We deliver crated glass and small site machines to building plots where no forklift can drive, and glass breaks when its crate tips. We need a tracked self-levelling carrier with a load bed, loading ramps and a winch.

1. Carry 2,500 kg, on a footprint of up to 2.1 x 1.15 m.
2. Hold the load level on side slopes of 12° and, separately, on ramps of 20°. It may drive up forwards and back down.
3. Offer a load floor no higher than 950 mm for loading, and at least 1,050 mm to meet vans.
4. Pull a dead 2,500 kg machine aboard from the ground, with drag up to a quarter of its weight.
5. Stay within 3.2 m length, 1.9 m width with everything stowed, and 2,000 kg own mass, for our trailers.
6. Travel at 1.5 km/h or more on the level, and turn on the spot on concrete when laden.
7. Press on level ground with no more than 60 kPa on average when laden, and leave no marks on finished floors.
8. Run without exhaust from a 48 V supply at 6 kW. One charge covers 2 km of laden travel and 20 lifts. Charging is from 230 V.
9. Work in rain and dust.
10. Let the operator stand clear of the load, with a stop in reach on either side. If power fails, it must stay where it is, on a slope too.
11. Accept our yard forklift: forks 150 x 50 mm, 820 mm between centres.
12. We expect 120 a year, at a factory cost of about €32,000.
13. The maker is a sheet and tube fabricator. Its laser takes sheets of 3 x 1.5 m, and special tooling may cost €15,000 in all.

---

### What the slopes and the load ask

I allow 1,800 kg for the machine, so 4,300 kg stands on two tracks: 42.2 kN, or 21.1 kN a side. With track centres about 1.3 m apart, a 12° side slope needs tan 12° x 1,314 = 279 mm of height difference between the tracks. The hardest drive case is a laden turn on concrete, not the 20° climb.

### Keeping the tracks upright while they rise

The simplest suspension is one swinging arm a side, but the track would roll with the arm. Vertical slides keep the track upright, but they need long machined guideways in the mud. I use parallel arms: two above and two below on each side, 420 mm between pins, from a central spine. They swing from 9.6° above level to 38.2° below, which gives 420 x (0.167 + 0.618) = 330 mm. A single arm would tip its track by that whole 47.8°. With one side up and the other down, the deck levels 14° of slope.

A cylinder lies across each parallelogram. Its shortest lever is 97 mm, with the arm fully down. There the load asks 21.1 kN x 0.33 m = 7.0 kN m, or 72 kN. On a levelled side slope the lower track, on its inner edge, carries about 61% of the weight, which asks 87 kN. A 100 mm bore gives 141 kN at 180 bar.

### Pitching about the middle

A deck hinged at one end would have to lift a centred payload on a 1.2 m lever: 24.5 x 1.2 = 29 kN m. I put the pivot near the middle, on a 50 mm pin above the spine, where a centred load asks almost nothing while it is level. One 80/45 cylinder pulls 62 kN on at least 259 mm, or 16 kN m. That moves a full load whose centre is 0.65 m off the pivot.

The level deck also keeps its weight over the pivot. On a 20° ramp that line meets the ground 385 x tan 20° = 140 mm downhill of the pivot, well inside the 1,800 mm between sprocket and idler.

The deck pitches from -15° to +25°, rear up. At its lowest, blocks on the upper arms stop it at -6° and +16°, before the body reaches what lies on the arms.

### Turning 4.3 tonnes on the spot

At a friction of 0.8 the turn takes 0.8 x 42.2 x 1.8 / 4 = 15.2 kN m. At the narrowest gauge, 1.23 m, that is 12.3 kN a track, or 1,840 N m at the sprocket's 149 mm radius, before rolling drag. A bought hub drive with a 20 cm³ motor and 45:1 gearing is rated at 2,150 N m. Its 10 cm³ setting gives the travel speed.

The belt is 230 mm wide, in non-marking rubber. Six rollers a side run on tapered bearings behind lip seals. A grease cylinder and a recoil spring tension the idler. The spring is fitted at 29 kN, because rated torque in reverse pulls 14.4 kN in each of the belt's two runs.

### One pump for five motions

Electric actuators would mean two geared motors of 2,150 N m and three spindles, two of them for 87 kN. I expect that to cost more than one pump with valves. One 6 kW motor turns an 8 cm³ gear pump, and a five-section proportional valve bank feeds two drives and three cylinders.

Eight common 6 V, 220 Ah batteries make 48 V. The winch's 1.6 kW is far more than the 15 A, 12 V converter gives, so the winch has its own 12 V battery, charged from the main pack.

### Getting a dead machine aboard

With the deck lowest and tipped 15°, the bed's front edge stands about 506 mm high. The ramps measure 1,937 mm from pin to toe, so they lie at about 14°. The pull is 24.5 x (0.26 + 0.25) = 12.5 kN. A 20 kN winch still gives about 13.8 kN on its third rope layer.

The ramps are aluminium, since people lift them by hand. They stow on edge outside the side boards and set the overall width.

### Made from plate, tube and bar

At 120 a year, castings would not repay their patterns. Beams, spine, body and bed frame are S355, laser-cut, folded or sawn, then welded. Two 10 mm keels run the body's length and carry the pivot. Bearing holes are reamed or bored in line after welding, so weld distortion does not reach the pins. Pins are quenched and tempered 42CrMo4, hard chromed, in bought composite bushes. Rollers are turned from C45 and hardened on their treads. Sprockets and idler discs are cut from wear plate.

The ramps use five 6061 profiles. The planks alone come to 1,920 a year, which justifies extrusion dies; these are the main special tooling. The longest laser-cut pieces, the side boards at 2,477 mm, fit the 3 m sheet. Deck and bed are each covered by three sheets that lift off for service, the deck's once the bed is off.

### Hoses, leads and stopping

Drive hoses leave through elbows in the keels, run forward, loop back near the pivot and are clamped on the rear upper arms before they drop to the drives. Pressure hoses bend at 80 or 95 mm radius, according to size. The control board sits in a gasketed case with a gland for each lead.

The operator uses a radio transmitter. A stop drops the main contactor and centres the valves. The spring brakes then close, and a holding valve on each cylinder locks it.

### Order of assembly and service

Weld, bore and paint the frames, and press in the bushes. Compress each recoil spring in a press, build the tracks, and fit the belts with the tensioners slack. Pin arms, lift cylinders and tracks to the spine, lower the body onto its pivot, then pin in the pitch cylinder. Fit controls, valves, pump, tank and batteries, lay hoses and leads, then fit the panels, bed, winch frame and ramps. Oil filler and filter lie under a hatch below the middle bed sheet.

### Check against the brief

1. Footprint: met, 2,428 mm long and 1,326 mm between the boards' inner plates, against 2,100 x 1,150. Payload: the lift cylinders have the force, 141 kN against 87; the drives' is open under 6; the structure is to be proof-loaded.
2. Levelling: met, 14° sideways and 25° uphill, against 12° and 20°. Beyond 15° uphill, both sides must first rise 50 mm.
3. Floor height: met, about 840 to 1,170 mm, against 950 at most and 1,050 at least.
4. Loading: winch pull met, 13.8 kN against 12.5. Ramp width just met: the bed has two pairs of holes for the ramps' pins. With the pins 800 mm apart, for narrow machines, wheels may measure only 1,114 mm over their outsides; 840 mm apart, they may measure 840 + 314 = 1,154 mm, against 1,150, but the pins' play of 2.5 mm a side can leave 1,149, so the ramps must be pulled apart before loading, which gives up to 1,159. Ramp strength to be tested: half the payload at mid-span gives 5.9 kN m / 84,200 mm³ = 70 MPa in the 110 mm high rails. Rails of 80 mm with the same walls would save about 3 kg a ramp, but see 5.9 kN m / 51,100 mm³ = 116 MPa, about what welded 6061 bears.
5. Size: met, 2,832 mm long and 1,774 mm over the ramp screws, against 3,200 and 1,900. Mass: to be weighed. I allowed 1,800 kg; my highest estimate with all equipment, 1,960 kg, is only 40 kg under the limit, so every piece's mass must be summed before release. It would also raise the laden weight used above by 4%.
6. Speed: met, 1.8 km/h against 1.5. Turning: 2,150 N m against 1,840, or 1,910 at 1,960 kg, plus rolling drag; to be tested. If drag takes the rest, laden turns must be made with the deck lowest, where the 1.4 m gauge asks 1,680.
7. Ground pressure: met over the belts' outline, 42.2 kN / (2 x 0.23 x 1.8 m²) = 51 kPa against 60. On a hard floor only the tread lugs touch, 0.33 m² in all, which gives about 130 kPa. Belts are non-marking; whether a laden turn scuffs a finished floor is to be tested.
8. Supply: met, 48 V, 6 kW and a 230 V charger. Range to be tested; the pack holds 10.6 kWh.
9. Rain and dust: to be tested.
10. Radio control and a stop button on each side: met. Holding on a slope: to be tested.
11. Forks: met, pockets 170 x 70 mm inside at 820 mm, for forks of 150 x 50.
12. Volume suits the processes. Cost: not costed; the single pump, bought drives and plate construction serve it. Parts and hours must be added up against €32,000 before release.
13. Sheet size: met, 2,477 mm against 3,000. Tooling: not costed; the dies need quotes, against €15,000.

These weak spots stay open:
- On a levelled side slope the tracks stay upright, so on hard ground they stand on their edges. Grip and belt wear there are to be tested.
- A load at the bed's front edge is held, but it must be winched inward before the deck can pitch. The buyer must be asked whether that suits the work.
- The 40 mm arm pins see about 230 MPa from a laden lift cylinder on level ground (36 kN x 40 mm / 6,260 mm³), and about 280 MPa on a side slope. At 200 bar this could reach 500 MPa, and in a jolt that opens the holding valves, at 260 bar, 650, so they need a proof test. Their steel yields at about 750 MPa; pins of 35 mm could reach 740 at 200 bar already, which leaves no margin.
- The recoil spring reaches about 1,100 MPa at its stop with the coil's curvature counted, 794 MPa without. It must be preset, and its life tested.

design.py (build123d, millimetres) builds the pieces and their assembly, and ends with product, the parts list, where each made piece names the folder of its shop programs. Its other words: bodies: what moves as one, the first standing still; joins: how the copies of a body hold; joints: a tree, each at 0 in the pose drawn; stops: copies that meet at the end of a range; loops: pins that close a linkage; couples: gears, screws, belts and cables; rolls: how it runs on the floor; springs: their two ends; cables: drawn only; order: each copy with the way it comes from, and how far; show: about six seconds of the product at work; along: threaded on before the wire is fixed; carries: the load of its use; yearly: how many are made in a year; spec: the ratings, loads, sizes and flows of such a product; drives: what moves each axis; tools: tool points with their payload. Part 1 of 5:

FILE: design.py
"""Tracked self-levelling carrier for 2,500 kg, with load bed, ramps and winch.

Each track hangs on a parallelogram of arms from a central spine, and the deck pitches on top of the spine.
x runs toward the winch, -y is the left side. A side is -1 (left) or 1 (right).
"""

import functools
import math

from build123d import *


# ---------------------------------------------------------------- pose
LEFT, RIGHT = -1, 1
SIDES = {LEFT: "left", RIGHT: "right"}
ARM_ANGLE = {LEFT: 29, RIGHT: -4}
ARM_RANGE = (-9.6, 38.2)
PITCH_ANGLE, PITCH_RANGE = 11, (-15, 25)  # rear up
SLOT_PLAY, TUBE_PLAY = 0.1, 1  # a side in a cut opening: beside a plate or turned piece, and beside an as-rolled hollow section to EN 10219
TUBE_GAP = 1.6  # such a section bears on one edge of its opening; this play at the other is twice its tolerance, and a weld still bridges it
LEAD_IN, END_PLAY = 1, 0.25
EDGE_BREAK = 0.3  # on the cut edges of the large plates that hands, straps and hoses meet; drawn square

# ---------------------------------------------------------------- track unit: z from the ground, y from the belt's middle
BELT_W, BELT_PITCH, BELT_LINKS, TEETH = 230, 72, 63, 13
TREAD_H, CARCASS_H, RAIL_H, RAIL_W = 14, 30, 42, 130  # from the ground up
TREAD_HALF, GUIDE_H, GUIDE_Y, DRIVE_HOLE = 102, 26, (15, 33), (36, 28)
WHEEL_X, WHEEL_Z, WHEEL_T = 912, 172, 25
WHEEL_R = WHEEL_Z - RAIL_H
CORD_R = TEETH * BELT_PITCH / (2 * math.pi)
WHEELBASE = (BELT_LINKS - TEETH) * BELT_PITCH / 2
IDLER_X = WHEEL_X - WHEELBASE
BEAM_X, BEAM_Z, BEAM_IN = (-935, 745), (78, 258), 74
SHELL_T, SHELL_R, WALL_Z, NOSE_R, INNER_T, MOUNT_R = 6, 9, 240, 60, 10, 112
ROOF_SLOT = (-725, 80)  # round the idler: its end and width
ROLLER_D, ROLLER_W, ROLLER_EDGE, ROLLER_BORE, WAIST_D, WAIST_W, WAIST_EDGE = 120, 130, 1, 48, 60, 68, 15
ROLLER_Z = RAIL_H + ROLLER_D / 2
ROLLER_X = [-570 + 240 * k for k in range(6)]
# A roller turns on two tapered roller bearings 33006, back to back, in grease. The whole side's 21 kN on one tread puts 22.4 kN on one, whose static rating is 54 kN
TAPER_BORE, TAPER_D, TAPER_W, TAPER_SPLIT, TAPER_SPARE = 30, 55, 20, 42, 0.05  # the cups' seats are deeper by half the pair's end play
CUP_SEAT_D = TAPER_D - 0.025  # N7, as the cups turn; the foil shims under a cone that set the end play are left out
SEAL_RING, SHAFT_SEAL, SEAL_LIP = (TAPER_BORE, 35, 16), (62, 7), 0.2  # a lip seal in each face presses on a hardened ring, which also clamps the cone
BEARING_BORE, BEARING_D, IDLER_BEARING_W, BEARING_SPLIT = 25, 62, 25.4, 40  # 3305 in the idlers
SEAT_D, SEAT_SPARE = BEARING_D - 0.01, 0.2  # M7; deeper than the ring, so that the idler's pair is not preloaded
AXLE_PLAY = 0.02  # g6, as the inner rings stand still
AXLE_D, ROLLER_AXLE_D, AXLE_COLLAR, SET_SCREW = BEARING_BORE - AXLE_PLAY, TAPER_BORE - AXLE_PLAY, 36, (8, 25)
WHEEL_BORE, SHOULDER_D, IDLER_HUB = 44, 32, (85, 82)
AXLE_SHIM, AXLE_SEAT, AXLE_SEAT_Z = (17, SEAL_RING[1], 1), 6, (92, 130)  # a shim takes up a roller's clearance between the walls
AXLE_HALF = BEAM_IN - AXLE_SHIM[2] / 2
COLLAR_HALF = AXLE_HALF - SEAL_RING[2] - TAPER_W
SPACER_L, SPACER_BORE = 11.5, BEARING_BORE + 0.2
IDLER_SLEEVE_L, SLEEVE_NECK = IDLER_HUB[1] - 2 * IDLER_BEARING_W, 4
FORK_T, FORK_H, FORK_X, YOKE_T, YOKE_STEP = 20, 80, (-925, -688), 15, 6  # the yoke stands back from the fork's sliding faces by its weld
FORK_IN = IDLER_HUB[1] / 2 + SPACER_L + END_PLAY
GUIDE_BAR, GUIDE_BAR_X, GUIDE_PLAY, TIE_SLOT = (20, 15), (-920, -640), 0.5, (-705, 88)  # a bar above each fork plate, and under both a plate with this slot's end and width
# The spring is preset and gives 362 N/mm: 29 kN as fitted, which is what rated torque puts on the idler in reverse, and 34.4 kN (794 MPa) at its stop, above peak torque's 32.2
TENSION_Z, SPRING_D, SPRING_WIRE, SPRING_L, SPRING_FREE, SPRING_COILS, RECOIL = 194, 105, 21, 298, 378, 9.25, 15
SPRING_X, SPRING_SEAT, SPRING_STUD = FORK_X[1] + YOKE_T, 20, 45  # the yoke's rear face, and the stud beyond the yoke
GREASE_BARREL, GREASE_PISTON, GREASE_RAM, GREASE_BASE, RAM_COLLAR = (70, 102), (50, 20), 45, 8, 10
SLACKEN, TAKE_UP = 35, 15  # the grease cylinder's stroke: back to fit the belt, and forward as it wears
TENSIONER_L = SPRING_L + SPRING_SEAT + GREASE_BARREL[1] + SLACKEN + RAM_COLLAR + 2
BULKHEAD_T, BULKHEAD_X, BULKHEAD_Z = 15, (SPRING_X + TENSIONER_L, 730), 110
GREASE_AT, GREASE_SCREWS, GREASE_COVER, GREASE_T = (-360, 190), 110, (140, 56), 3
SLIDER_L, SLIDER_X = 300, 8
SLIDER_SCREWS, SLIDER_Z, CLAMP_STRIP, REBATE_H = 120, 268, (20, 6), 21  # strip and screws lie within the slider's width, between the guide lugs, so that 15 can wear away
HUB_D, HUB_OUT, HUB_FLANGE, HUB_PCD, MOTOR_PILOT, MOTOR_PCD, MOTOR_IN = 156, 98, (200, 14), 178, 150, 174, 140
SPROCKET_BORE, PILOT_BORE, HUB_SCREWS = HUB_D + 0.2, MOTOR_PILOT + 0.4, 8
GUARD_T, GUARD_POST, POST_THREAD, GUARD_POSTS = 4, (16, 45), (8, 18), [(x, WHEEL_Z + k * z) for x, z in ((805, 72), (968, 78)) for k in (-1, 1)]
STIFFENER, STIFFENER_Z, STIFFENER_X, STIFFENER_MITRE = (50, 80, 5), 175, 570, 30
INNER_FACE = BEAM_IN + INNER_T
MOUNT_T, MOUNT_X = 15, STIFFENER_X + 12  # doubles the inner wall from the stiffener to the hub drive
MOUNT_FACE = INNER_FACE + MOUNT_T

# ---------------------------------------------------------------- spine and arms: z from the ground with the deck lowest
SPINE_X, SPINE_TUBE, SPINE_Z, SPINE_HALF, CAP_T = -15, (140, 100, 8), 210, 305, 15
UPPER_PIN, LOWER_PIN = (125, 230), (100, 105)  # y and z on the spine
ARM_L, ARM_TUBE, ARM_X, ARM_OVER = 420, (120, 70, 5), 210, 34
ARM_TIP, ARM_MITRE = 37, 30  # the upper arms' outer ends are mitred, and pass the belt by 10
TRACK_PIN = (160, 300)  # the upper one, inboard of the belt's middle and above the ground
PIN_DROP = (UPPER_PIN[0] - LOWER_PIN[0], UPPER_PIN[1] - LOWER_PIN[1])
LUG_T, LUG_INNER, LUG_OUTER, LUG_R = 15, 62, 280, 42  # the plates' near faces from the spine's middle
LUG_X = [way * (x + LUG_T / 2) for x, way in ((LUG_OUTER, -1), (LUG_INNER, -1), (LUG_INNER, 1), (LUG_OUTER, 1))]
PIN_D, PIN_PLAY, PIN_OVER, PIN_SUNK, PIN_FLAT, PIN_THREAD = 40, 0.05, 3, 0.5, 4.5, (16, 30)
FLAG_T, FLAG_RIM, FLAG_REACH, FLAG_BOLT = 8, 8, 37, 8  # a flag on each pin's flat is bolted to the lug
SHIM_T, ARM_SHIM, PIVOT_SHIM = 2, 50, 62  # the thickness is chosen at assembly to suit the weldments
SIDE_GAP = SHIM_T + END_PLAY  # between a lug and what goes into its fork
SLEEVE_D, SLEEVE_BORE, BUSH, BUSH_FLANGE = 54, 41, (44, 24), (53, 2)
SLEEVE_L = LUG_OUTER - LUG_INNER - LUG_T - 2 * (SIDE_GAP + BUSH_FLANGE[1])
SLEEVE_X = (LUG_OUTER + LUG_INNER + LUG_T) / 2
BRIDGE, BELLY, BRIDGE_T = (310, 385), (70, 290), 6  # along the arm
SENSOR_AT, SENSOR_COVER, SENSOR_SCREWS = 185, (130, 110, 23, 2), 60
# A block on each upper arm meets the pad under the body's wall: its length and height, its place from the spine's middle and along the arm, and the pitch at which it meets with the deck lowest
STOP_BLOCKS = {"Front arm": (60, 25, ARM_X + 22, 345, 16), "Rear arm": (50, 65, ARM_X + 5, 353, -6)}
STOP_T, DIAPHRAGM_T, FULL_PITCH_ARM = 25, 20, -2.8  # at this arm angle the front block meets at the end of the pitch's range
HOSE_CLAMP_AT, HOSE_CLAMP = 250, (30, 100, 36)
# The hoses of a drive, two of DN10 and a drain of DN6 to EN 857: diameter, lane on the arm, and y and z in the bundle along the keel.
DRIVE_HOSES = ((17, 0, 9, 0), (17, 23, -9, 0), (12, -23, 0, -11.5))
HOSE_BEND = {18: 95, 17: 95, 16: 95, 12: 80}  # of every pressure hose, 5 over the least radius that it allows; with the deck lowest the loops still span twice this
HOSE_LOOP_X = {LEFT: 60, RIGHT: 20}  # the front of the middle loop; the further the arm is down, the more of its length the span takes
HOSE_FALL, HOSE_FALL_X, HOSE_FALL_RUN = 25, ARM_X + 45, {LEFT: 130, RIGHT: 230}  # behind the clamp they fall away from the rear fork pocket at this angle
LIFT_LOOP_X = {LEFT: (-190, -170), RIGHT: (-230, -170)}  # the fronts of the loops to a lift cylinder's two ports
PIVOT_Z, PIVOT_D, PIVOT_TUBE, PIVOT_BORE, PIVOT_BUSH, PIVOT_FLANGE, PIVOT_R = 335, 50, 85, 51, (55, 30), (65, 2.5), 52
CHEEK_IN, CHEEK_T, RAM_FOOT = 42, 15, (355, 135)
CYL_ROD, CYL_WALL, CYL_EYE, CYL_NECK, CYL_BASE, PISTON_L = 45, 7.5, 65, 39, 75, 64
CYL_BORE, CYL_CLOSED, CYL_STROKE = {"Lift": 100, "Pitch": 80}, {"Lift": 392, "Pitch": 577}, {"Lift": 100, "Pitch": 260}  # closed: pin to pin
VALVE_PLACE, VALVE_PAD = {"Lift": 215, "Pitch": 340}, {kind: bore / 2 + CYL_WALL + 4 for kind, bore in CYL_BORE.items()}
VALVE_BLOCK, VALVE_SCREWS, HOLDING_PORTS, PORT_H = (130, 60, 38), (36, 26), (-40, 40), 14

# ---------------------------------------------------------------- body: x from the deck's middle, z from the rim's top
DECK_Z, DECK_HALF, RIM_Y, RIM_H, RIM_T, RIM_R, RIM_TOP = 740, 1200, 560, 76, 4, 5, 50
RIM_PITCH, RIM_HOLE, RIM_SMALL, RIM_SMALL_Z = 184, 28, 12, -25
RIM_HOLES = [RIM_PITCH * k for k in range(-6, 7)]
BODY_Y, BODY_Z, WALL_T, FLOOR_T, FLOOR_R = 470, -322, 5, 4, 5
INSIDE_X, INSIDE_Y, FLOOR_Z = DECK_HALF - WALL_T, BODY_Y - WALL_T, BODY_Z + FLOOR_T
FRONT_KNEE, FRONT_Z, REAR_KNEE, REAR_Z = -935, -218, 1110, -294
KEEL_IN, KEEL_T, KEEL_Z, KEEL_BOSS, KEEL_SPIGOT = 132, 10, -385, (90, 15), 62
KEEL_OUT = KEEL_IN + KEEL_T
KEEL_WINDOWS, KEEL_WINDOW, KEEL_WINDOW_Z = (-650, -445, -220, -35, 150, 375, 600, 790, 1000), (120, 90), -140
RAM_HEAD = (920, -262)
CLIP_AT, CLIP_R, CLIP_SCREW, CLIP_T = (-335, -285), 4.8, 11.5, 1.6  # holds an arm sensor's lead on the keel
HOSE_CLIP_X, HOSE_CLIP_Z, HOSE_CLIP_BORE, HOSE_CLIP_SCREW = (540, 230), -368, 38, 30  # two clips hold a drive's hoses along each keel
PIVOT_IN_DECK = (SPINE_X, PIVOT_Z - DECK_Z)
POCKET, POCKET_X, POCKET_Z, POCKET_Y = (180, 80, 5), (-445, 375), -315, 478
MEMBER, MEMBER_X = (60, 60, 3), (-1115, -400, 400, 1115)  # 50 is free behind the end walls' lashing holes
MEMBER_Y, WALL_TOP = RIM_Y - RIM_TOP, -MEMBER[1]
PANEL, PANEL_PITCH, PANEL_SCREWS = (798, 1106, 5), 800, (-410, 0, 410)
RIVET_NUT, RIVET_NUT_THREAD, RIVET_NUT_ROW = (9, 11.3, 14), 7, 13  # M6: hole, sunk head and length; its thread; its place either side of a tube's middle
LAMP_X, LAMP_Z, LAMP, LAMP_SCREWS = 1043, -182, (116, 28, 14), 92
STOP_AT, STOP_BOX, STOP_SCREWS = (-7, -135), 68, ((-20, -27), (20, 27))
GAUGE_AT, GAUGE_SLOT = (68, -180), (108, 38)  # the oil level is read through the left wall
STOP_PAD, STOP_PAD_X = (80, 40, 6), (SPINE_X - 215, SPINE_X + 195)  # under the walls' lower edges, above the arms
MANUAL_AT, MANUAL_L, MANUAL_D, MANUAL_SCREWS = (307, -133), 332, 54, 180
WINDOW_AT, WINDOW, WINDOW_SCREWS = (-912, -200), (218, 148, 3), 196
SWITCH_AT, BUTTON_AT, SOCKET_AT = (88, -138), (-92, -140), (-146, -140)
INLET_AT, WINCH_LEAD_AT, EARTH_AT = (410, -175), (190, -262), (350, -235)  # y and z on the rear wall; the earth stud is inside
TOW_Z, TOW_JAW, TOW_MOUTH, TOW_FLANGE, TOW_BOLTS, TOW_PIN = -236, (125, 50, 76), 44, (130, 76, 16), 92, 25
TOW_PLATE = (2 * KEEL_IN, 90, 20)  # between the keels
DOOR, DOOR_AXIS, DOOR_Z, HINGE, HINGE_Z = (345, 180, 3), (DECK_HALF + 6, -88), -175, (12, 60), 50
HATCH_Y, HATCH_H = (-415, -150), 150
EYE_X, EYE_Y = (-1095, 1085), 440
DRIVE_OUTLETS, LIFT_OUTLETS, ELBOW_OUT = ((850, -340), (700, -340), (810, -366)), ((-62, -342), (60, -364)), 22  # hose elbows in the keels
BULKHEAD_HOLE, BULKHEAD_NUT = 16.5, (22, 6)  # for an M16 x 1.5 shank, and its lock nut

# ---------------------------------------------------------------- inside the body
BATTERY, BATTERY_Y, BATTERY_PITCH = (183, 264, 247), 290, 192  # the largest case of BCI group GC2
BATTERY_PLAY, FRAME_MARGIN = 0.5, 10  # a side, in the frames' pockets; a frame's width beside its batteries
BATTERY_ROWS = [(LEFT, -665, 1), (RIGHT, 775, 3), (RIGHT, -35, 3), (RIGHT, -665, 1)]  # side, middle and count, from minus to plus
CLAMP_BAR, CLAMP_OVER, LONG_ROD, SHORT_ROD = (40, 10), 12, 270, 200
TANK, TANK_AT, TANK_T, TANK_LID_T, TANK_FOOT, TANK_SCREWS = (540, 270, 215), (-35, -298), 3, 6, 34, 180
# The tank tilts with the deck, and only at its middle does the oil keep its depth: 128 at the gauge's middle, 97 over the suction pipe's mouth.
FILLER_AT, FILTER_AT, SUCTION_AT, DRAIN_AT, BAFFLE_X, FILTER_SCREWS = (-91, -77), (-91, 53), (0, 0), (-65, 0), -45, 90  # from the tank's middle
BAFFLE_CORNERS = {LEFT: 70, RIGHT: 15}
GAUGE_BODY, GAUGE_BOLTS, GAUGE_SEAT, DRAIN_BOSS = (108, 34, 26), 76, 18, (28, 8)
OIL_HATCH, OIL_HATCH_AT, HATCH_COVER, HATCH_SCREWS = (120, 230), (TANK_AT[0] + FILLER_AT[0], -308), (140, 290, 3), 260  # over filler and filter, between two joists
PAD, FOOT_T, WEEP_HOLE = (25, 10), 8, 14  # tapped pads under pump, valves, tank and control case; the feet of the first two; the floors' drains
PAD_Z = FLOOR_Z + PAD[1]
PUMP_AT, PUMP_FEET, PUMP_AXIS, PUMP_MOTOR_D = (745, -335), (180, 216), 110, 190
VALVES_AT, VALVES, VALVE_FEET = (1000, -314), (150, 250, 90), (120, 270)
BOARD, BOARD_AT, BOARD_CORNER, STANDOFF_H, STANDOFF_TAP = (220, 110, 1.6), (-755, 0), 3, 10, 4.8
BOARD_HOLES = [(i * 105, j * 50) for i in (-1, 0, 1) for j in SIDES]
CASE, CASE_H, CASE_FLOOR, CASE_BOLTS, CASE_FLANGE, COVER_T, GASKET_T, GASKET_GAP = (250, 150, 5), 70, (334, 160, 8), (310, 100), (284, 184, 8), 4, 2, 1.7
COVER_SCREWS = [(i * 133, j * 83) for i in (-1, 0, 1) for j in (-1, 0, 1) if i or j]  # outside the sealed room
CASE_Z, GLAND_H, GLAND_PITCH, SOCKET_Y = PAD_Z + CASE_FLOOR[2], 45, 26, 47
# The board's sockets along each edge, front to rear, with the diameters of their leads; each stands in line with its gland.
SOCKET_ROWS = {LEFT: {"left lamps": 4, "motor controller": 6, "supply": 7, "left stop": 6, "left arm": 5, "contactor": 5, "valves": 8, "horn": 5},
               RIGHT: {"right lamps": 4, "charger": 5, "receiver": 7, "right stop": 6, "reset": 5, "deck": 5, "right arm": 5, "winch": 6}}
SOCKETS = {name: (s, (k - (len(row) - 1) / 2) * GLAND_PITCH) for s, row in SOCKET_ROWS.items() for k, name in enumerate(row)}
LEAD_D = SOCKET_ROWS[LEFT] | SOCKET_ROWS[RIGHT]
GLANDS = {"Small gland": (12, 15, 3, 6.5), "Cable gland": (16, 20, 5, 9)}  # thread, flats, and the thinnest and thickest lead that it seals on
GLAND_OF = {name: "Small gland" if d <= GLANDS["Cable gland"][2] else "Cable gland" for name, d in LEAD_D.items()}
COVER_FOOT = 22
# Sealed units: length, width, height, screw size; each has a foot with one screw at either end.
UNITS = {"Motor controller": (190, 140, 70, 6), "Charger": (190, 140, 110, 6), "Contactor": (70, 60, 80, 4), "Fuse holder": (100, 70, 35, 4), "Converter": (90, 70, 35, 4),
         "Winch charger": (100, 80, 45, 4), "Radio receiver": (100, 90, 50, 4), "Inclinometer": (50, 45, 18, 4), "Horn": (70, 70, 40, 4), "Precharge resistor": (50, 30, 16, 4)}
FRONT_BAY_X = -853  # the fuses lie just behind the window
ON_FLOOR = {name: (FRONT_BAY_X, y) for name, y in (("Precharge resistor", -195), ("Contactor", -255), ("Converter", -332), ("Winch charger", -418), ("Inclinometer", 205), ("Radio receiver", 312), ("Fuse holder", 412))}
ON_KEEL, HORN_AT = (-912, -190), (-230, -255)
UNIT_FOOT = (20, 4)

# ---------------------------------------------------------------- load bed and ramps
RUNNER, RUNNER_Y, BED_BOLTS, SOCKET_HOLE = (40, 40, 3), 533, (-900, -100, 100, 900), 25
BED_SHEET, BED_SHEET_X, BED_SCREW_Y = (808, 1320, 5), (-835, -25, 785), 600
BED_SCREWS = (BED_SHEET_X[1] - BED_SHEET_X[0] - 2 * RIVET_NUT_ROW, 2 * BED_SCREW_Y)
BEARER, JOIST_PITCH, BEARER_END = (50, 50, 3), 202, BED_SCREWS[0] / 2 - RIVET_NUT_ROW  # a bearer under each edge of a sheet, three joists between
BEARER_X = (BED_SHEET_X[0] - BEARER_END, sum(BED_SHEET_X[:2]) / 2, sum(BED_SHEET_X[1:]) / 2, BED_SHEET_X[2] + BEARER_END)
JOIST_X = [x + k * JOIST_PITCH for x in BED_SHEET_X for k in (-1, 0, 1)]
RUNNER_Z = PANEL[2] + RUNNER[1] / 2
BED_Z = RUNNER_Z + RUNNER[1] / 2 + BEARER[1]
BOARD_IN, BOARD_T, BOARD_X, BOARD_Z = 671, 6, (-1262, 1215), (35, 232)
LASHING, LASHING_D, LASHING_Z = (BEARER_X[0], BEARER_X[-1]), 45, 185
BOARD_WINDOW, BOARD_WINDOW_X, BOARD_WINDOW_Z = (175, 80), 390, 155
DOUBLER_T, DOUBLER_Z, DOUBLER_KNEE, DOUBLER_HALF, DOUBLER_SLOPE = 8, (60, 222), 108, 670, 135  # notched over the joists, and welded to them below the floor
TREAD_PITCH, TREAD_COUNT, TREAD_BAR = 54, (13, 23), (28, 5, 1.5)
RAMP_Y, RAMP_Z, RAMP_W, RAMP_RAIL = BOARD_IN + BOARD_T, 45, 374, (110, 30, 4, 14)  # the rail: height, width, webs and flanges
RAIL_LOW = -30  # the rail's underside in the ramp, which lies on the side board when stowed
RAIL_TOP = RAIL_LOW + RAMP_RAIL[0]
PLANK_X, PLANK_L, PLANKS, PLANK_TOP, PLANK_DEEP, PLANK_T = -738, 190, 8, 60, 25, 4
RIB_PITCH, RIB_TOP, RIB_SLOPE = PLANK_L / 3, 30, 7
RAIL_X, TOE_X, HEAD_X, HEAD_HOLE, HEAD_HOLE_D = (-805, PLANK_X + PLANKS * PLANK_L), -1030, 955, 907, 16
LIP_Y, LIP_SINK = 44, 28  # the lip's flat underside; its hole is countersunk from there, so that the pinned ramp can swing 30 degrees
RAMP_PIN, RAMP_PIN_HOLE, RAMP_PIN_Y = (12, 90), 13, (400, 420)  # pins a ramp's lip to the bed's front edge, in the inner hole for narrow machines and the outer one for wide ones
HOLDER_X, HOLDER_W, HOLDER_T, HOLDER_Y, HOLDER_Z = (PLANK_X, PLANK_X + 23 * RIB_PITCH), 100, 10, 837, 114
HOLDER_BOSS, GRIP = (28, 30), (77, 18, 4)

# ---------------------------------------------------------------- winch frame
FRAME_T, FRAME_PINS, FRAME_BOSS, NUT_PLATE = 10, RIM_HOLES[-2:], (48, 14), (240, 40, 25)
FRAME_GAP, FRAME_HOLE, FRAME_EYE = 3, RIM_HOLE + 1, (978, -65)  # between each arm and the rim; the pins' holes; a small hole between them
FRAME_IN = RIM_Y + FRAME_GAP
CROSS, CROSS_AT, CROSS_Y = (80, 80, 5), (1262, -35), 588
CRADLE, CRADLE_Y, CRADLE_T, CRADLE_BASE_T = (90, 90, 4), (-305, 190), 10, 12
WINCH_AT, WINCH_FEET, WINCH_AXIS, DRUM = (1475, -50, 65), (114, 254), 110, (64, 150, 212)
CRADLE_AT = (CROSS_AT[0] + 1, CROSS_AT[1] - 1)  # the clamp bolts take up the play
BACK_X, BACK_TOP, CRADLE_HALF, CRADLE_END = CRADLE_AT[0] + CRADLE[0] / 2, 240, 180, 1570
CRADLE_LOW = CRADLE_AT[1] - CRADLE[1] / 2  # back and cheeks are welded to both rear corners of the sleeve, and pull in line with its walls
ROPE_Z, FAIRLEAD_SCREWS, JACK_Y, LOCK_EYE_Y, LEVEL_Y = 175, 320, (-275, 165), -250, -395
BOX_X, BOX_Y, BOX_Z, BOX_T = (1215, 1435), (270, 460), (-35, 295), 3
ISOLATOR_AT, LID_SCREW, LID_PLAY, BOX_CLAMP_X = (390, 60), (1254, 255), 0.3, 1306
FLANGE_SCREWS, FLANGE_HOLE, LOCK_AT = 62, 44, 305  # main switch, isolator and inlet; the door's lock from its hinge
SWITCH_BACK, SWITCH_STUD, STUD_PITCH = 22, (8, 18), 24  # behind the two switches' flanges
LOCK, LOCK_CAM = (19, 16, 16), (35, 16, 2, 7)  # barrel: thread, flats and length; cam: length, width, thickness and crank
WINCH_BATTERY, WINCH_POSTS, POST_H, TERMINAL_FUSE = (125, 166, 175), (40, 60), 12, (44, 22, 20)
GROMMET = (50, 40, BOX_T)  # hole, bore and panel


# ================================================================ helpers

def at(point, z_dir=(0, 0, 1), x_dir=None):
    """A place whose z axis points along z_dir."""
    x_dir = x_dir or ((0, 1, 0) if abs(Vector(z_dir).normalized().X) > 0.9 else (1, 0, 0))
    z_dir = Vector(z_dir).normalized()
    return Location(Plane(point, Vector(x_dir) - z_dir * z_dir.dot(Vector(x_dir)), z_dir))


def closed(bends):
    """A face from (start, middle, end) of each arc round it, joined by lines."""
    edges = []
    for (a, m, b), (following, _, _) in zip(bends, bends[1:] + bends[:1]):
        if (a - b).length > 1e-6:
            edges.append(Edge.make_three_point_arc(a, m, b))
        if (b - following).length > 1e-6:
            edges.append(Edge.make_line(b, following))
    face = Face(Wire(edges))
    return face if face.normal_at().Z > 0 else -face


def outline(*corners):
    """A polygon; a third number rounds that corner."""
    points, bends = [Vector(*c[:2]) for c in corners], []
    for k, (p, corner) in enumerate(zip(points, corners)):
        r = corner[2] if len(corner) > 2 else 0
        u, v = (points[k - 1] - p).normalized(), (points[(k + 1) % len(points)] - p).normalized()
        half = math.radians(u.get_angle(v)) / 2
        bends.append((p + u * (r / math.tan(half)), p + (u + v).normalized() * (r / math.sin(half) - r), p + v * (r / math.tan(half))) if r else (p, p, p))
    return closed(bends)


def wrap(*posts):
    """The outline that a string takes anticlockwise round points (x, y) and circles (x, y, radius)."""
    posts = [(Vector(*p[:2]), p[2] if len(p) > 2 else 0) for p in posts]
    ways = [math.atan2((q - p).Y, (q - p).X) - math.acos((r - s) / (q - p).length) for (p, r), (q, s) in zip(posts, posts[1:] + posts[:1])]
    turns = [(ways[k - 1], (ways[k] - ways[k - 1]) % math.tau) for k in range(len(posts))]
    return closed([tuple(p + Vector(math.cos(a + f * turn), math.sin(a + f * turn)) * r for f in (0, 0.5, 1)) for (p, r), (a, turn) in zip(posts, turns)])


def strip_corners(line, t, r=0):
    """The corners of a sheet t thick that lies to the left of a line, with bends of inside radius r."""
    points, near, far = [Vector(*p) for p in line], [], []
    ways = [(b - a).normalized() for a, b in zip(points, points[1:])]
    for p, u, v in zip(points, ways[:1] + ways, ways + ways[-1:]):
        normal, turn = Vector(-(u + v).Y, (u + v).X).normalized(), u.cross(v).Z
        q = p + normal * (t / normal.dot(Vector(-u.Y, u.X)))
        radii = (0, 0) if not r or abs(turn) < 1e-9 else (r + t, r) if turn > 0 else (r, r + t)
        near.append((p.X, p.Y, radii[0]))
        far.append((q.X, q.Y, radii[1]))
    return near + far[::-1]


def strip(line, t, r=0):
    return outline(*strip_corners(line, t, r))


def between(a, b):
    """The rectangle between two opposite corners."""
    return outline(a, (b[0], a[1]), b, (a[0], b[1]))


def corner_radius(section):
    return 2 * section[2] if section[2] < 5 else 1.5 * section[2]


def tube_section(section):
    """A rectangular hollow section (width, height, wall) about the origin."""
    w, h, wall = section
    with BuildSketch(mode=Mode.PRIVATE) as sketch:
        RectangleRounded(w, h, corner_radius(section))
        RectangleRounded(w - 2 * wall, h - 2 * wall, corner_radius(section) - wall, mode=Mode.SUBTRACT)
    return sketch.sketch


def tube_opening(section, free=1):
    """For a hollow section about the origin; the play in its height lies above it (1) or below (-1), away from the edge that takes its load."""
    with BuildSketch(mode=Mode.PRIVATE) as sketch, Locations((0, free * TUBE_GAP / 2)):
        RectangleRounded(section[0] + 2 * TUBE_PLAY, section[1] + TUBE_GAP, corner_radius(section) - TUBE_PLAY)
    return sketch.sketch


def half_section(*corners):
    """Corners (radius, z) of a turned piece, ready to revolve about z."""
    return Plane.XZ * outline(*corners)


def mirrored(corners):
    """Corners (radius, z) above z = 0, completed by their mirror images below."""
    return [*corners, *[(r, -z) for r, z in corners[::-1]]]


def ring_of(count, diameter):
    return [(diameter / 2 * math.cos(a), diameter / 2 * math.sin(a)) for a in (math.tau * (k + 0.5) / count for k in range(count))]


def grid(dx, dy):
    return [(i * dx / 2, j * dy / 2) for i in (-1, 1) for j in (-1, 1)]


CLEAR = {3: 3.4, 4: 4.5, 5: 5.5, 6: 6.6, 8: 9, 10: 11, 12: 13.5, 16: 17.5, 20: 22}  # clearance holes, ISO 273
SUNK_HEAD = 2.24 * 6  # ISO 10642, M6
THREAD_PITCH = {3: 0.5, 4: 0.7, 5: 0.8, 6: 1, 8: 1.25, 10: 1.5, 12: 1.75, 16: 2, 20: 2.5}
FLATS = {3: 5.5, 4: 7, 5: 8, 6: 10, 8: 13, 10: 16, 12: 18, 16: 24, 20: 30}
UP = (Align.CENTER, Align.CENTER, Align.MIN)
DOWN = (Align.CENTER, Align.CENTER, Align.MAX)


def thread(d, start, end, male=False):
    return {"male": male, "d": d, "pitch": THREAD_PITCH[d], "from": list(start), "to": list(end)}


def drill_point(d):
    """The height of a 118 degree drill's cone."""
    return d / 2 / math.tan(math.radians(59))


def tapped_end(d, depth, z):
    """Corners (radius, z) of a blind tapped hole in the end at z, from its point to its mouth."""
    core, drilled = d - THREAD_PITCH[d], depth + 3 * THREAD_PITCH[d]
    return [(0, z - drilled - drill_point(core)), (core / 2, z - drilled), (core / 2, z - depth), (d / 2, z - depth), (d / 2, z)]


# ================================================================ standard parts

def make_bolt(d, length):
    """ISO 4017"""
    with BuildPart() as bolt:
        with BuildSketch():
            RegularPolygon(FLATS[d] / 2, 6, major_radius=False)
        extrude(amount={6: 4, 8: 5.3, 10: 6.4, 12: 7.5, 16: 10}[d])
        Cylinder(d / 2, length, align=DOWN)
    return bolt.part


def make_cap_screw(d, length):
    """ISO 4762"""
    head, key = {3: (5.5, 2.5), 4: (7, 3), 5: (8.5, 4), 6: (10, 5), 8: (13, 6), 10: (16, 8)}[d]
    with BuildPart() as screw:
        Cylinder(head / 2, d, align=UP)
        Cylinder(d / 2, length, align=DOWN)
        with BuildSketch(Plane.XY.offset(d)):
            RegularPolygon(key / 2, 6, major_radius=False)
        extrude(amount=-0.55 * d, mode=Mode.SUBTRACT)
    return screw.part


def make_sunk_screw(d, length):
    """ISO 10642"""
    with BuildPart() as screw:
        revolve(half_section((0, 0), (1.12 * d, 0), (d / 2, -0.62 * d), (d / 2, -length), (0, -length)), Axis.Z)
        with BuildSketch():
            RegularPolygon(d / 3, 6, major_radius=False)
        extrude(amount=-0.4 * d, mode=Mode.SUBTRACT)
    return screw.part


def make_set_screw(d, length):
    """ISO 4026"""
    with BuildPart() as screw:
        Cylinder(d / 2, length, align=DOWN)
        with BuildSketch():
            RegularPolygon(d / 4, 6, major_radius=False)
        extrude(amount=-0.4 * d, mode=Mode.SUBTRACT)
    return screw.part


NUT_H = {6: 5.2, 8: 6.8, 16: 14.8, 20: 18}
WELD_NUT = {5: (9, 4), 6: (10, 5), 10: (17, 8), 16: (24, 13)}  # across flats and height


def hexagon_nut(d, flats, height):
    with BuildPart() as nut:
        with BuildSketch():
            RegularPolygon(flats / 2, 6, major_radius=False)
            Circle(d / 2, mode=Mode.SUBTRACT)
        extrude(amount=height)
    return nut.part


def make_nut(d):
    """ISO 4032"""
    return hexagon_nut(d, FLATS[d], NUT_H[d])


def make_weld_nut(d):
    """DIN 929"""
    return hexagon_nut(d, *WELD_NUT[d])


def make_nyloc_nut(d):
    """ISO 7040"""
    foot, top, height = {6: (9.4, 8, 7), 8: (12.2, 10.4, 9.2)}[d]
    with BuildPart() as nut:
        add(make_nut(d))
        revolve(half_section((d / 2, NUT_H[d]), (foot / 2, NUT_H[d]), (top / 2, height), (d / 2, height)), Axis.Z)
    return nut.part


def make_rivet_nut():
    """Countersunk blind rivet nut M6; its neck swells in the hole and folds behind the wall when set, and the fold is left out"""
    hole, head, length = RIVET_NUT
    with BuildPart() as nut:
        revolve(half_section((3.6, 0), (head / 2, 0), (hole / 2, (hole - head) / 2), (hole / 2, -length), (3, -length), (3, RIVET_NUT_THREAD - length), (3.6, RIVET_NUT_THREAD - length)), Axis.Z)
    return nut.part


def make_earth_stud():
    """Weld stud M6 x 12, ISO 13918"""
    with BuildPart() as stud:
        revolve(half_section((0, 0), (3.75, 0), (3.75, 1), (2.7, 1), (2.7, 2), (3, 2), (3, 12), (0, 12)), Axis.Z)
    return stud.part


RING_T, RING_REACH = 0.8, 21.5


def make_ring_terminal():
    """M6; its barrel lies along x."""
    with BuildPart() as terminal:
        with BuildSketch():
            add(wrap((0, 0, 6), (11, -1.7), (11, 1.7)))
            Circle(3.2, mode=Mode.SUBTRACT)
        extrude(amount=RING_T)
        with BuildSketch(Plane.YZ.offset(10)), Locations((0, 2)):
            Circle(2.45)
        extrude(amount=RING_REACH - 10)
    return terminal.part


def make_ramp_pin():
    """Self-locking pin with a pull ring that folds flat; the two sprung balls at its tip are drawn pressed in"""
    r, length = RAMP_PIN[0] / 2, RAMP_PIN[1]
    with BuildPart() as locking:
        revolve(half_section((0, -length), (r - 1.2, -length), (r, 3 - length), (r, 0), (12, 0), (12, 8, 2), (0, 8)), Axis.Z)
        with Locations((0, 22, 4)):
            Torus(16, 1.5)
    return locking.part


def make_stud(d, length):
    """Threaded rod, DIN 976"""
    with BuildPart() as stud:
        Cylinder(d / 2, length, align=DOWN)
    return stud.part


def make_ring(bore, outside, length):
    """A washer, bush or bearing ring, standing on z = 0."""
    with BuildPart() as ring:
        Cylinder(outside / 2, length, align=UP)
        Hole(bore / 2)
    return ring.part


def make_flanged_bush(bore, seat, flange):
    """Its flange lies under z = 0, and takes the end thrust."""
    with BuildPart() as bush:
        Cylinder(seat[0] / 2, seat[1], align=UP)
        Cylinder(flange[0] / 2, flange[1], align=DOWN)
        Hole(bore / 2)
    return bush.part


def make_bulkhead_nut():
    return hexagon_nut(16, *BULKHEAD_NUT)


WASHER, PIVOT_WASHER, SMALL_WASHER, BONDED_SEAL = (50, 3), (56, 5), (10, 1), (11, 1)  # ISO 7093 and 7094 for M16, ISO 7089 for M5, and a bonded seal for M6


def make_grommet(hole, bore, panel):
    """Its groove stands on z = 0."""
    r, lip = hole / 2, 2
    with BuildPart() as grommet:
        revolve(half_section((bore / 2, -lip, 1), (r + lip, -lip, 1), (r + lip, 0), (r, 0), (r, panel), (r + lip, panel), (r + lip, panel + lip, 1), (bore / 2, panel + lip, 1)), Axis.Z)
    return grommet.part


def make_cable_gland(name):
    """Its seal, which closes on the lead, is drawn open"""
    d, flats, _, thickest = GLANDS[name]
    bore, r, dome = thickest / 2 + 0.5, d / 2, d / 2 + 0.5
    with BuildPart() as gland:
        revolve(half_section((bore, -8), (r, -8), (r, 0), (dome, 0), (dome, 20, 2.5), (bore, 20)), Axis.Z)
        with BuildSketch(Plane.XY, Plane.XY.offset(9)):
            RegularPolygon(flats / 2, 6, major_radius=False)
            Circle(dome, mode=Mode.SUBTRACT)
        extrude(amount=6)
    return gland.part


def p_clip(bore, r, screw, width):
    """For what runs along y; band and rubber lining are drawn as one"""
    with BuildPart() as clip:
        with BuildSketch(Plane.XZ):
            add(between((0, 0), (screw + 6, CLIP_T)))
            with Locations((0, r + 0.05)):
                Circle(r)
                Circle(bore / 2, mode=Mode.SUBTRACT)
        extrude(amount=width / 2, both=True)
        with Locations((screw, 0)):
            Hole(CLEAR[5] / 2)
    return clip.part


def make_lead_clip():
    return p_clip(5, CLIP_R, CLIP_SCREW, 12)


def make_hose_clip():
    return p_clip(HOSE_CLIP_BORE, ELBOW_OUT, HOSE_CLIP_SCREW, 20)


def make_eye_bolt():
    """DIN 580, M10"""
    with BuildPart() as eye:
        Cylinder(12.5, 8, align=UP)
        Cylinder(5, 17, align=DOWN)
        with Locations((0, 0, 22)):
            Torus(17.5, 5, rotation=(90, 0, 0))
    return eye.part


# ================================================================ track unit

def belt_place(run):
    """A place on the belt's tread, run mm from the top of the sprocket, with z pointing into the loop."""
    bend, run = math.pi * CORD_R, run % (BELT_LINKS * BELT_PITCH)
    for start, way in ((WHEEL_X, 0), (IDLER_X, 180)):
        if run <= bend + WHEELBASE + 1e-6:
            return Pos(start, 0, WHEEL_Z) * Rot(0, way + math.degrees(min(run, bend) / CORD_R), 0) * Pos(max(run - bend, 0), 0, WHEEL_Z) * Rot(0, 180, 0)
        run -= bend + WHEELBASE


def frustum(base, top, z0, z1):
    """A lug between two rectangles (half length, y0, y1)."""
    (a, y0, y1), (b, v0, v1) = base, top
    return Solid.make_wedge(2 * a, z1 - z0, y1 - y0, a - b, y1 - v1, a + b, y1 - v0, Plane((-a, y1, z0), (1, 0, 0), (0, -1, 0)))


def make_belt():
    """Endless rubber track; its steel cores and cords are moulded in."""
    edge = BELT_W / 2
    tread = Rot(0, 180, 0) * frustum((29, 16, edge - 1), (20, 20, TREAD_HALF), -TREAD_H - 4, 0)
    guide = frustum((17, *GUIDE_Y), (8, GUIDE_Y[0] + 3, GUIDE_Y[1] - 5), RAIL_H - 2, RAIL_H + GUIDE_H)
    links = [k * BELT_PITCH for k in range(BELT_LINKS)]
    with BuildPart() as belt:
        for outer, inner, half in ((TREAD_H, CARCASS_H, edge), (CARCASS_H, RAIL_H, RAIL_W / 2)):
            with BuildSketch(Plane.XZ), Locations(((WHEEL_X + IDLER_X) / 2, WHEEL_Z)):
                SlotCenterToCenter(WHEELBASE, 2 * (WHEEL_Z - outer))
                SlotCenterToCenter(WHEELBASE, 2 * (WHEEL_Z - inner), mode=Mode.SUBTRACT)
            extrude(amount=half, both=True)
        add([belt_place(run + k * BELT_PITCH / 2) * Rot(0, 0, 180 * k) * tread for run in links for k in (0, 1)])
        add([belt_place(run + BELT_PITCH / 2) * Rot(0, 0, 180 * k) * guide for run in links for k in (0, 1)])
        with Locations(*[belt_place(run) for run in links]):
            Box(*DRIVE_HOLE, RAIL_H + 5, align=UP, mode=Mode.SUBTRACT)
    return belt.part


def beam_wall(tail, top):
    """The outline of a beam wall from its nose to x = tail."""
    return outline((BEAM_X[0], top), (BEAM_X[0], BEAM_Z[0], NOSE_R), (tail, BEAM_Z[0]), (tail, top))


def idler_slot(end, width):
    """Open toward the nose, and round at its end."""
    return wrap((BEAM_X[0] - 1, -width / 2), (end - width / 2, 0, width / 2), (BEAM_X[0] - 1, width / 2))


@functools.cache
def make_right_beam_shell():
    """Outer wall and roof, in one fold; the roof runs on either side of the idler to the nose."""
    face = BEAM_IN + SHELL_T
    with BuildPart() as shell:
        with BuildSketch(Plane.YZ.offset(BEAM_X[0])):
            add(strip([(face, WALL_Z), (face, BEAM_Z[1]), (-BEAM_IN, BEAM_Z[1])], SHELL_T, SHELL_R))
        extrude(amount=BEAM_X[1] - BEAM_X[0])
        with BuildSketch(Plane.XY.offset(BEAM_Z[1])):
            add(idler_slot(*ROOF_SLOT))
        extrude(amount=-SHELL_T, mode=Mode.SUBTRACT)
        with BuildSketch(Plane.XZ.offset(-face)):
            add(beam_wall(BEAM_X[1], WALL_Z))
            with Locations(*[(x, ROLLER_Z) for x in ROLLER_X]):
                Circle(WASHER[0] / 2 + 5)
                Circle(CLEAR[16] / 2, mode=Mode.SUBTRACT)
            with Locations(GREASE_AT):
                SlotOverall(76, 38, mode=Mode.SUBTRACT)
                with GridLocations(GREASE_SCREWS, 0, 2, 1):
                    Circle(3, mode=Mode.SUBTRACT)
        extrude(amount=SHELL_T)
    return shell.part


def make_left_beam_shell():
    with BuildPart() as shell:
        add(mirror(make_right_beam_shell(), Plane.XZ, mode=Mode.PRIVATE))
    return shell.part


def make_beam_plate():
    """The inner wall, which runs on to carry the hub drive."""
    with BuildPart() as plate:
        with BuildSketch(Plane.XZ):
            add(beam_wall(WHEEL_X, BEAM_Z[1]))
            with Locations(*[(x, ROLLER_Z) for x in ROLLER_X]):
                Circle(WASHER[0] / 2 + 5)
                Circle(CLEAR[16] / 2, mode=Mode.SUBTRACT)
            with Locations((WHEEL_X, WHEEL_Z)):
                Circle(MOUNT_R)
                Circle(PILOT_BORE / 2, mode=Mode.SUBTRACT)
                with Locations(*ring_of(HUB_SCREWS, MOTOR_PCD)):
                    Circle(CLEAR[10] / 2, mode=Mode.SUBTRACT)
        extrude(amount=INNER_T / 2, both=True)
    return plate.part


def make_mount_plate():
    """Welded all round on the inner wall, from the stiffener to the hub drive; it is cut away round the last roller's bolt."""
    step = ROLLER_X[-1] + WASHER[0] / 2 + 8
    with BuildPart() as plate:
        with BuildSketch(Plane.XZ):
            add(outline((MOUNT_X, ROLLER_Z + 38, 10), (step, ROLLER_Z + 38, 15), (step + 20, BEAM_Z[0]), (WHEEL_X, BEAM_Z[0]), (WHEEL_X, BEAM_Z[1]), (MOUNT_X, BEAM_Z[1], 10)))
            with Locations((WHEEL_X, WHEEL_Z)):
                Circle(MOUNT_R)
                Circle(MOTOR_PILOT / 2 + 0.5, mode=Mode.SUBTRACT)
                with Locations(*ring_of(HUB_SCREWS, MOTOR_PCD)):
                    Circle(CLEAR[10] / 2, mode=Mode.SUBTRACT)
        extrude(amount=MOUNT_T / 2, both=True)
    return plate.part


def make_axle_seat():
    """Inside each wall: its flared notches lead the rollers' axles to their bolt holes"""
    r, (low, top) = SEAL_RING[1] / 2 + END_PLAY, AXLE_SEAT_Z
    with BuildPart() as seat:
        with BuildSketch(Plane.XZ):
            add(between((ROLLER_X[0] - 40, low), (ROLLER_X[-1] + 40, top)))
            with Locations(*[(x, 0) for x in ROLLER_X]):
                add(wrap((-r - 6, low - 1), (r + 6, low - 1), (0, ROLLER_Z, r)), mode=Mode.SUBTRACT)
        extrude(amount=AXLE_SEAT / 2, both=True)
    return seat.part


def make_bulkhead():
    """Closes the beam; the front one seats the tensioner."""
    top = BEAM_Z[1] - SHELL_T
    with BuildPart() as bulkhead:
        with BuildSketch(Plane.YZ):
            add(outline((-BEAM_IN, BULKHEAD_Z), (BEAM_IN, BULKHEAD_Z), (BEAM_IN, top, SHELL_R + 1), (-BEAM_IN, top, SHELL_R + 1)))
            with Locations((-BEAM_IN, BULKHEAD_Z), (BEAM_IN, BULKHEAD_Z)):
                Rectangle(2 * (AXLE_SEAT + 1), 2 * (AXLE_SEAT_Z[1] - BULKHEAD_Z + 1), mode=Mode.SUBTRACT)
            with Locations((0, TENSION_Z)):
                Circle(10.25, mode=Mode.SUBTRACT)
        extrude(amount=BULKHEAD_T)
    return bulkhead.part


def make_guide_bar():
    with BuildPart() as bar:
        Box(GUIDE_BAR_X[1] - GUIDE_BAR_X[0], *GUIDE_BAR)
    return bar.part


def make_nose_tie():
    """Carries the fork and ties the two walls together round the idler; with the roof it takes the idler's side load in a turn"""
    with BuildPart() as tie:
        with BuildSketch():
            add(between((GUIDE_BAR_X[0], -BEAM_IN), (GUIDE_BAR_X[1], BEAM_IN)))
            add(idler_slot(*TIE_SLOT), mode=Mode.SUBTRACT)
        extrude(amount=-GUIDE_BAR[1])
    return tie.part


def make_stiffener():
    """Takes the arms' loads along the beam; its long side, at y = 0, lies on the inner wall."""
    slope = STIFFENER[0] * math.tan(math.radians(STIFFENER_MITRE))
    with BuildPart() as tube:
        with BuildSketch(Plane.YZ), Locations((STIFFENER[0] / 2, 0)):
            add(tube_section(STIFFENER))
        extrude(amount=STIFFENER_X, both=True)
        with BuildSketch():
            add(outline((-STIFFENER_X, 0), (STIFFENER_X, 0), (STIFFENER_X - slope, STIFFENER[0]), (slope - STIFFENER_X, STIFFENER[0])))
        extrude(amount=STIFFENER[1], both=True, mode=Mode.INTERSECT)
    return tube.part


def make_stiffener_cap():
    with BuildPart() as cap:
        with BuildSketch():
            RectangleRounded(STIFFENER[0] + 2, STIFFENER[1] - 4, 6)
        extrude(amount=WALL_T)
    return cap.part


def flag_holes(a, b):
    """The tapped holes for the flags of two pins, which point toward each other."""
    way = (Vector(*b) - Vector(*a)).normalized() * FLAG_REACH
    return [Vector(*a) + way, Vector(*b) - way]


def make_track_lug():
    """Carries both arm pins; y runs inboard from the belt's middle."""
    lower = (TRACK_PIN[0] + PIN_DROP[0], TRACK_PIN[1] - PIN_DROP[1])
    seat, top = INNER_FACE + STIFFENER[0], STIFFENER_Z + STIFFENER[1] / 2
    with BuildPart() as lug:
        with BuildSketch(Plane.YZ):
            add(wrap((INNER_FACE, top), (seat, top), (seat, STIFFENER_Z - 32), (*lower, LUG_R), (*TRACK_PIN, 35), (INNER_FACE, BEAM_Z[1])))
            with Locations(TRACK_PIN, lower):
                Circle(PIN_D / 2, mode=Mode.SUBTRACT)
            with Locations(*flag_holes(TRACK_PIN, lower)):
                Circle(FLAG_BOLT / 2, mode=Mode.SUBTRACT)
        extrude(amount=LUG_T / 2, both=True)
    return lug.part


def seat_corners(d, floor, mouth):
    """Corners (radius, z) of a seat, from its floor out to its lead-in."""
    return [(d / 2, floor), (d / 2, mouth - LEAD_IN), (d / 2 + LEAD_IN, mouth)]


CUP_FLOOR, SEAL_FLOOR = COLLAR_HALF - TAPER_SPARE, ROLLER_W / 2 - SHAFT_SEAL[1]

def make_roller():
    """Runs on the belt's rails, astride its guide lugs; the recoil spring passes between its cones."""
    r, half = ROLLER_D / 2, ROLLER_W / 2
    upper = [(ROLLER_BORE / 2, CUP_FLOOR), *seat_corners(CUP_SEAT_D, CUP_FLOOR, SEAL_FLOOR), *seat_corners(SHAFT_SEAL[0], SEAL_FLOOR, half),
             (r - ROLLER_EDGE, half), (r, half - ROLLER_EDGE), (r, WAIST_W / 2 + WAIST_EDGE), (r - WAIST_EDGE, WAIST_W / 2), (WAIST_D / 2, WAIST_W / 2)]
    with BuildPart() as roller:
        revolve(half_section(*mirrored(upper)), Axis.Z)
    return roller.part


def make_roller_axle():
    r = ROLLER_AXLE_D / 2
    upper = [*tapped_end(*PIN_THREAD, AXLE_HALF), (r - LEAD_IN, AXLE_HALF), (r, AXLE_HALF - LEAD_IN), (r, COLLAR_HALF), (AXLE_COLLAR / 2, COLLAR_HALF)]
    with BuildPart() as axle:
        revolve(half_section(*mirrored(upper)), Axis.Z)
    return axle.part


def make_shaft_seal():
    """DIN 3760 AS; its open side, toward the grease, stands on z = 0, and its garter spring is left out"""
    shaft, r, width = SEAL_RING[1] / 2, SHAFT_SEAL[0] / 2, SHAFT_SEAL[1]
    with BuildPart() as seal:
        revolve(half_section((r, 0), (r, width), (shaft, width), (shaft + 1.5, width - 2), (shaft - SEAL_LIP, 2), (shaft + 1, 1), (shaft + 4, 1), (shaft + 4, width - 2), (r - 2.5, width - 2), (r - 2.5, 0)), Axis.Z)
    return seal.part


def make_spacer():
    """Between an idler bearing's inner ring and the fork."""
    with BuildPart() as spacer:
        Cylinder(SHOULDER_D / 2, SPACER_L, align=UP)
        Hole(SPACER_BORE / 2)
    return spacer.part


def make_idler_hub():
    r, half = IDLER_HUB[0] / 2, IDLER_HUB[1] / 2
    floor = half - IDLER_BEARING_W - SEAT_SPARE
    with BuildPart() as hub:
        revolve(half_section(*mirrored([(WHEEL_BORE / 2, floor), *seat_corners(SEAT_D, floor, half), (r - LEAD_IN, half), (r, half - LEAD_IN)])), Axis.Z)
    return hub.part


def make_idler_disc():
    """Runs between the belt's guide lugs."""
    with BuildPart() as disc:
        with BuildSketch():
            Circle(WHEEL_R)
            Circle(IDLER_HUB[0] / 2 + SLOT_PLAY, mode=Mode.SUBTRACT)
            with Locations(*ring_of(6, 168)):
                Circle(21, mode=Mode.SUBTRACT)
        extrude(amount=WHEEL_T / 2, both=True)
    return disc.part


def make_idler_sleeve():
    """Between the inner rings; its collar centres it in the hub until the axle is in."""
    half, collar = IDLER_SLEEVE_L / 2, WHEEL_BORE / 2 - 0.5
    upper = [(SPACER_BORE / 2, half - LEAD_IN), (SPACER_BORE / 2 + LEAD_IN, half), (SHOULDER_D / 2, half), (SHOULDER_D / 2, half - SLEEVE_NECK), (collar, half - SLEEVE_NECK)]
    with BuildPart() as tube:
        revolve(half_section(*mirrored(upper)), Axis.Z)
    return tube.part


def make_idler_axle():
    """Slides in flush with the fork plates; a set screw in each holds it, and the beam's walls shut it in."""
    r, half = AXLE_D / 2, FORK_IN + FORK_T
    with BuildPart() as axle:
        revolve(half_section(*mirrored([(0, half), (r - LEAD_IN, half), (r, half - LEAD_IN)])), Axis.Z)
    return axle.part


def make_fork_plate():
    with BuildPart() as plate:
        with BuildSketch(Plane.XZ):
            add(outline((FORK_X[0], WHEEL_Z - FORK_H / 2, 6), (FORK_X[1], WHEEL_Z - FORK_H / 2), (FORK_X[1], WHEEL_Z + FORK_H / 2), (FORK_X[0], WHEEL_Z + FORK_H / 2, 6)))
            with Locations((IDLER_X, WHEEL_Z)):
                Circle(BEARING_BORE / 2, mode=Mode.SUBTRACT)
        extrude(amount=FORK_T / 2, both=True)
        with Locations((IDLER_X, 0, WHEEL_Z)):
            Cylinder(SET_SCREW[0] / 2, FORK_H, align=UP, mode=Mode.SUBTRACT)
    return plate.part


def make_yoke():
    """The fork plates end on its front face, and the recoil spring has the rear one to itself; its neck passes between the guide bars."""
    wide, neck, reach = FORK_IN + FORK_T - YOKE_STEP, BEAM_IN - GUIDE_BAR[0] - 3, FORK_H / 2 - YOKE_STEP
    half = [(wide, WHEEL_Z - reach), (wide, WHEEL_Z + reach), (neck, WHEEL_Z + reach), (neck, TENSION_Z + 24), (20, TENSION_Z + SPRING_D / 2)]
    with BuildPart() as yoke:
        with BuildSketch(Plane.YZ):
            add(outline(*half, *[(-y, z) for y, z in half[::-1]]))
            with Locations((0, TENSION_Z)):
                Circle(10.2, mode=Mode.SUBTRACT)
        extrude(amount=-YOKE_T)
    return yoke.part


RAM_FACE = SPRING_L + SPRING_SEAT + GREASE_BASE + SLACKEN  # from the yoke; the grease that the ram bears on, SLACKEN deep, is drawn as one with the barrel
RAM_STUD = BULKHEAD_T + NUT_H[20] + 4


def make_tensioner():
    """The grease cylinder's barrel, with the spring's seat, guide and stud; z runs from the yoke to the bulkhead, and the valve in the seat's rim points along x, and stays behind the oval cover over the whole stroke."""
    nose, guide, seat = -YOKE_T - SPRING_STUD, SPRING_D / 2 - SPRING_WIRE - 1, SPRING_L + SPRING_SEAT
    r, end, bore, gland = GREASE_BARREL[0] / 2, seat + GREASE_BARREL[1], GREASE_PISTON[0] / 2, RAM_FACE + GREASE_PISTON[1] + TAKE_UP
    with BuildPart() as unit:
        revolve(half_section((0, nose), (10, nose), (10, RECOIL), (guide, RECOIL), (guide, SPRING_L), (SPRING_D / 2, SPRING_L), (SPRING_D / 2, seat), (r, seat), (r, end),
                             (GREASE_RAM / 2, end), (GREASE_RAM / 2, gland), (bore, gland), (bore, RAM_FACE), (0, RAM_FACE)), Axis.Z)
        with BuildSketch(Plane.YZ.offset(SPRING_D / 2 - 3)), Locations((0, SPRING_L + SPRING_SEAT / 2)):
            RegularPolygon(8.5, 6, major_radius=False)
        extrude(amount=11)
        with BuildSketch(Plane.YZ.offset(SPRING_D / 2)), Locations((0, SPRING_L + SPRING_SEAT / 2)):
            Circle(3.25)
        extrude(amount=17)
    return unit.part


def make_tensioner_ram():
    """The grease cylinder's ram, whose collar and stud seat on the bulkhead."""
    face, piston, r, collar = RAM_FACE, GREASE_PISTON[0] / 2 - 0.05, GREASE_RAM / 2 - 0.05, TENSIONER_L - RAM_COLLAR
    with BuildPart() as ram:
        revolve(half_section((0, face), (piston, face), (piston, face + GREASE_PISTON[1]), (r, face + GREASE_PISTON[1]), (r, collar), (30, collar), (30, TENSIONER_L),
                             (10, TENSIONER_L), (10, TENSIONER_L + RAM_STUD), (0, TENSIONER_L + RAM_STUD)), Axis.Z)
    return ram.part


def make_recoil_spring():
    with BuildPart() as spring:
        Cylinder(SPRING_D / 2, SPRING_L, align=UP)
        Hole(SPRING_D / 2 - SPRING_WIRE)
    return spring.part


def make_grease_cover():
    with BuildPart() as cover:
        with BuildSketch():
            SlotOverall(*GREASE_COVER)
            with GridLocations(GREASE_SCREWS, 0, 2, 1):
                Circle(CLEAR[6] / 2, mode=Mode.SUBTRACT)
        extrude(amount=GREASE_T)
    return cover.part


def make_slider():
    """Carries the upper run, between the guide lugs; it stands on the roof, with the strip in a rebate on its inboard side, toward -y."""
    half, top = SLIDER_L / 2, WHEEL_Z + WHEEL_R
    with BuildPart() as slider:
        with BuildSketch(Plane.XZ):
            add(outline((-half, BEAM_Z[1]), (half, BEAM_Z[1]), (half, top - 18), (half - 50, top), (50 - half, top), (-half, top - 18)))
        extrude(amount=WHEEL_T / 2, both=True)
        with BuildSketch(Plane.XZ.offset(WHEEL_T / 2)):
            add(between((-half, BEAM_Z[1]), (half, BEAM_Z[1] + REBATE_H)))
        extrude(amount=-CLAMP_STRIP[1], mode=Mode.SUBTRACT)
        with Locations(*[at((k * SLIDER_SCREWS, WHEEL_T / 2, SLIDER_Z), (0, 1, 0)) for k in (-1, 0, 1)]):
            CounterSinkHole(CLEAR[6] / 2, SUNK_HEAD / 2, counter_sink_angle=90)
    return slider.part


def make_slider_strip():
    """Welded on the roof along its inboard side, and tapped for the slider's screws."""
    half, top = SLIDER_L / 2 - 10, BEAM_Z[1] + CLAMP_STRIP[0]
    with BuildPart() as bar:
        with BuildSketch(Plane.XZ):
            add(outline((-half, BEAM_Z[1]), (half, BEAM_Z[1]), (half, top, 5), (-half, top, 5)))
            with Locations((0, SLIDER_Z)), GridLocations(SLIDER_SCREWS, 0, 3, 1):
                Circle(3, mode=Mode.SUBTRACT)
        extrude(amount=CLAMP_STRIP[1] / 2, both=True)
    return bar.part


def make_sprocket():
    with BuildPart() as sprocket:
        with BuildSketch() as sketch:
            Circle(WHEEL_R)
            with PolarLocations(0, TEETH, 90):
                add(outline((WHEEL_R - 5, -15), (CORD_R + 3, -7, 5), (CORD_R + 3, 7, 5), (WHEEL_R - 5, 15)))
            fillet([v for v in sketch.vertices() if abs(math.hypot(v.X, v.Y) - WHEEL_R) < 0.01], 4)
            Circle(SPROCKET_BORE / 2, mode=Mode.SUBTRACT)
            with Locations(*ring_of(HUB_SCREWS, HUB_PCD)):
                Circle(CLEAR[10] / 2, mode=Mode.SUBTRACT)
        extrude(amount=WHEEL_T / 2, both=True)
    return sprocket.part


def make_drive_motor():
    """The hub drive's fixed part: piston motor, brake, valve block, flange and spindle; z runs outboard from the belt's middle, x to the rear."""
    flange = -BEAM_IN + HUB_FLANGE[1]
    with BuildPart() as motor:
        revolve(half_section((0, -MOTOR_IN), (58, -MOTOR_IN), (66, 8 - MOTOR_IN), (66, -INNER_FACE - 2), (MOTOR_PILOT / 2, -INNER_FACE), (MOTOR_PILOT / 2, -BEAM_IN), (HUB_FLANGE[0] / 2 - 2, -BEAM_IN),
                             (HUB_FLANGE[0] / 2 - 2, flange), (50, flange), (50, 20), (0, 20)), Axis.Z)
        with Locations((-50, 0, -MOTOR_IN + 26)):
            Box(30, 70, 44)
        with Locations(*[(x, y, -BEAM_IN) for x, y in ring_of(HUB_SCREWS, MOTOR_PCD)]):
            Cylinder(5, HUB_FLANGE[1], align=UP, mode=Mode.SUBTRACT)
    return motor.part
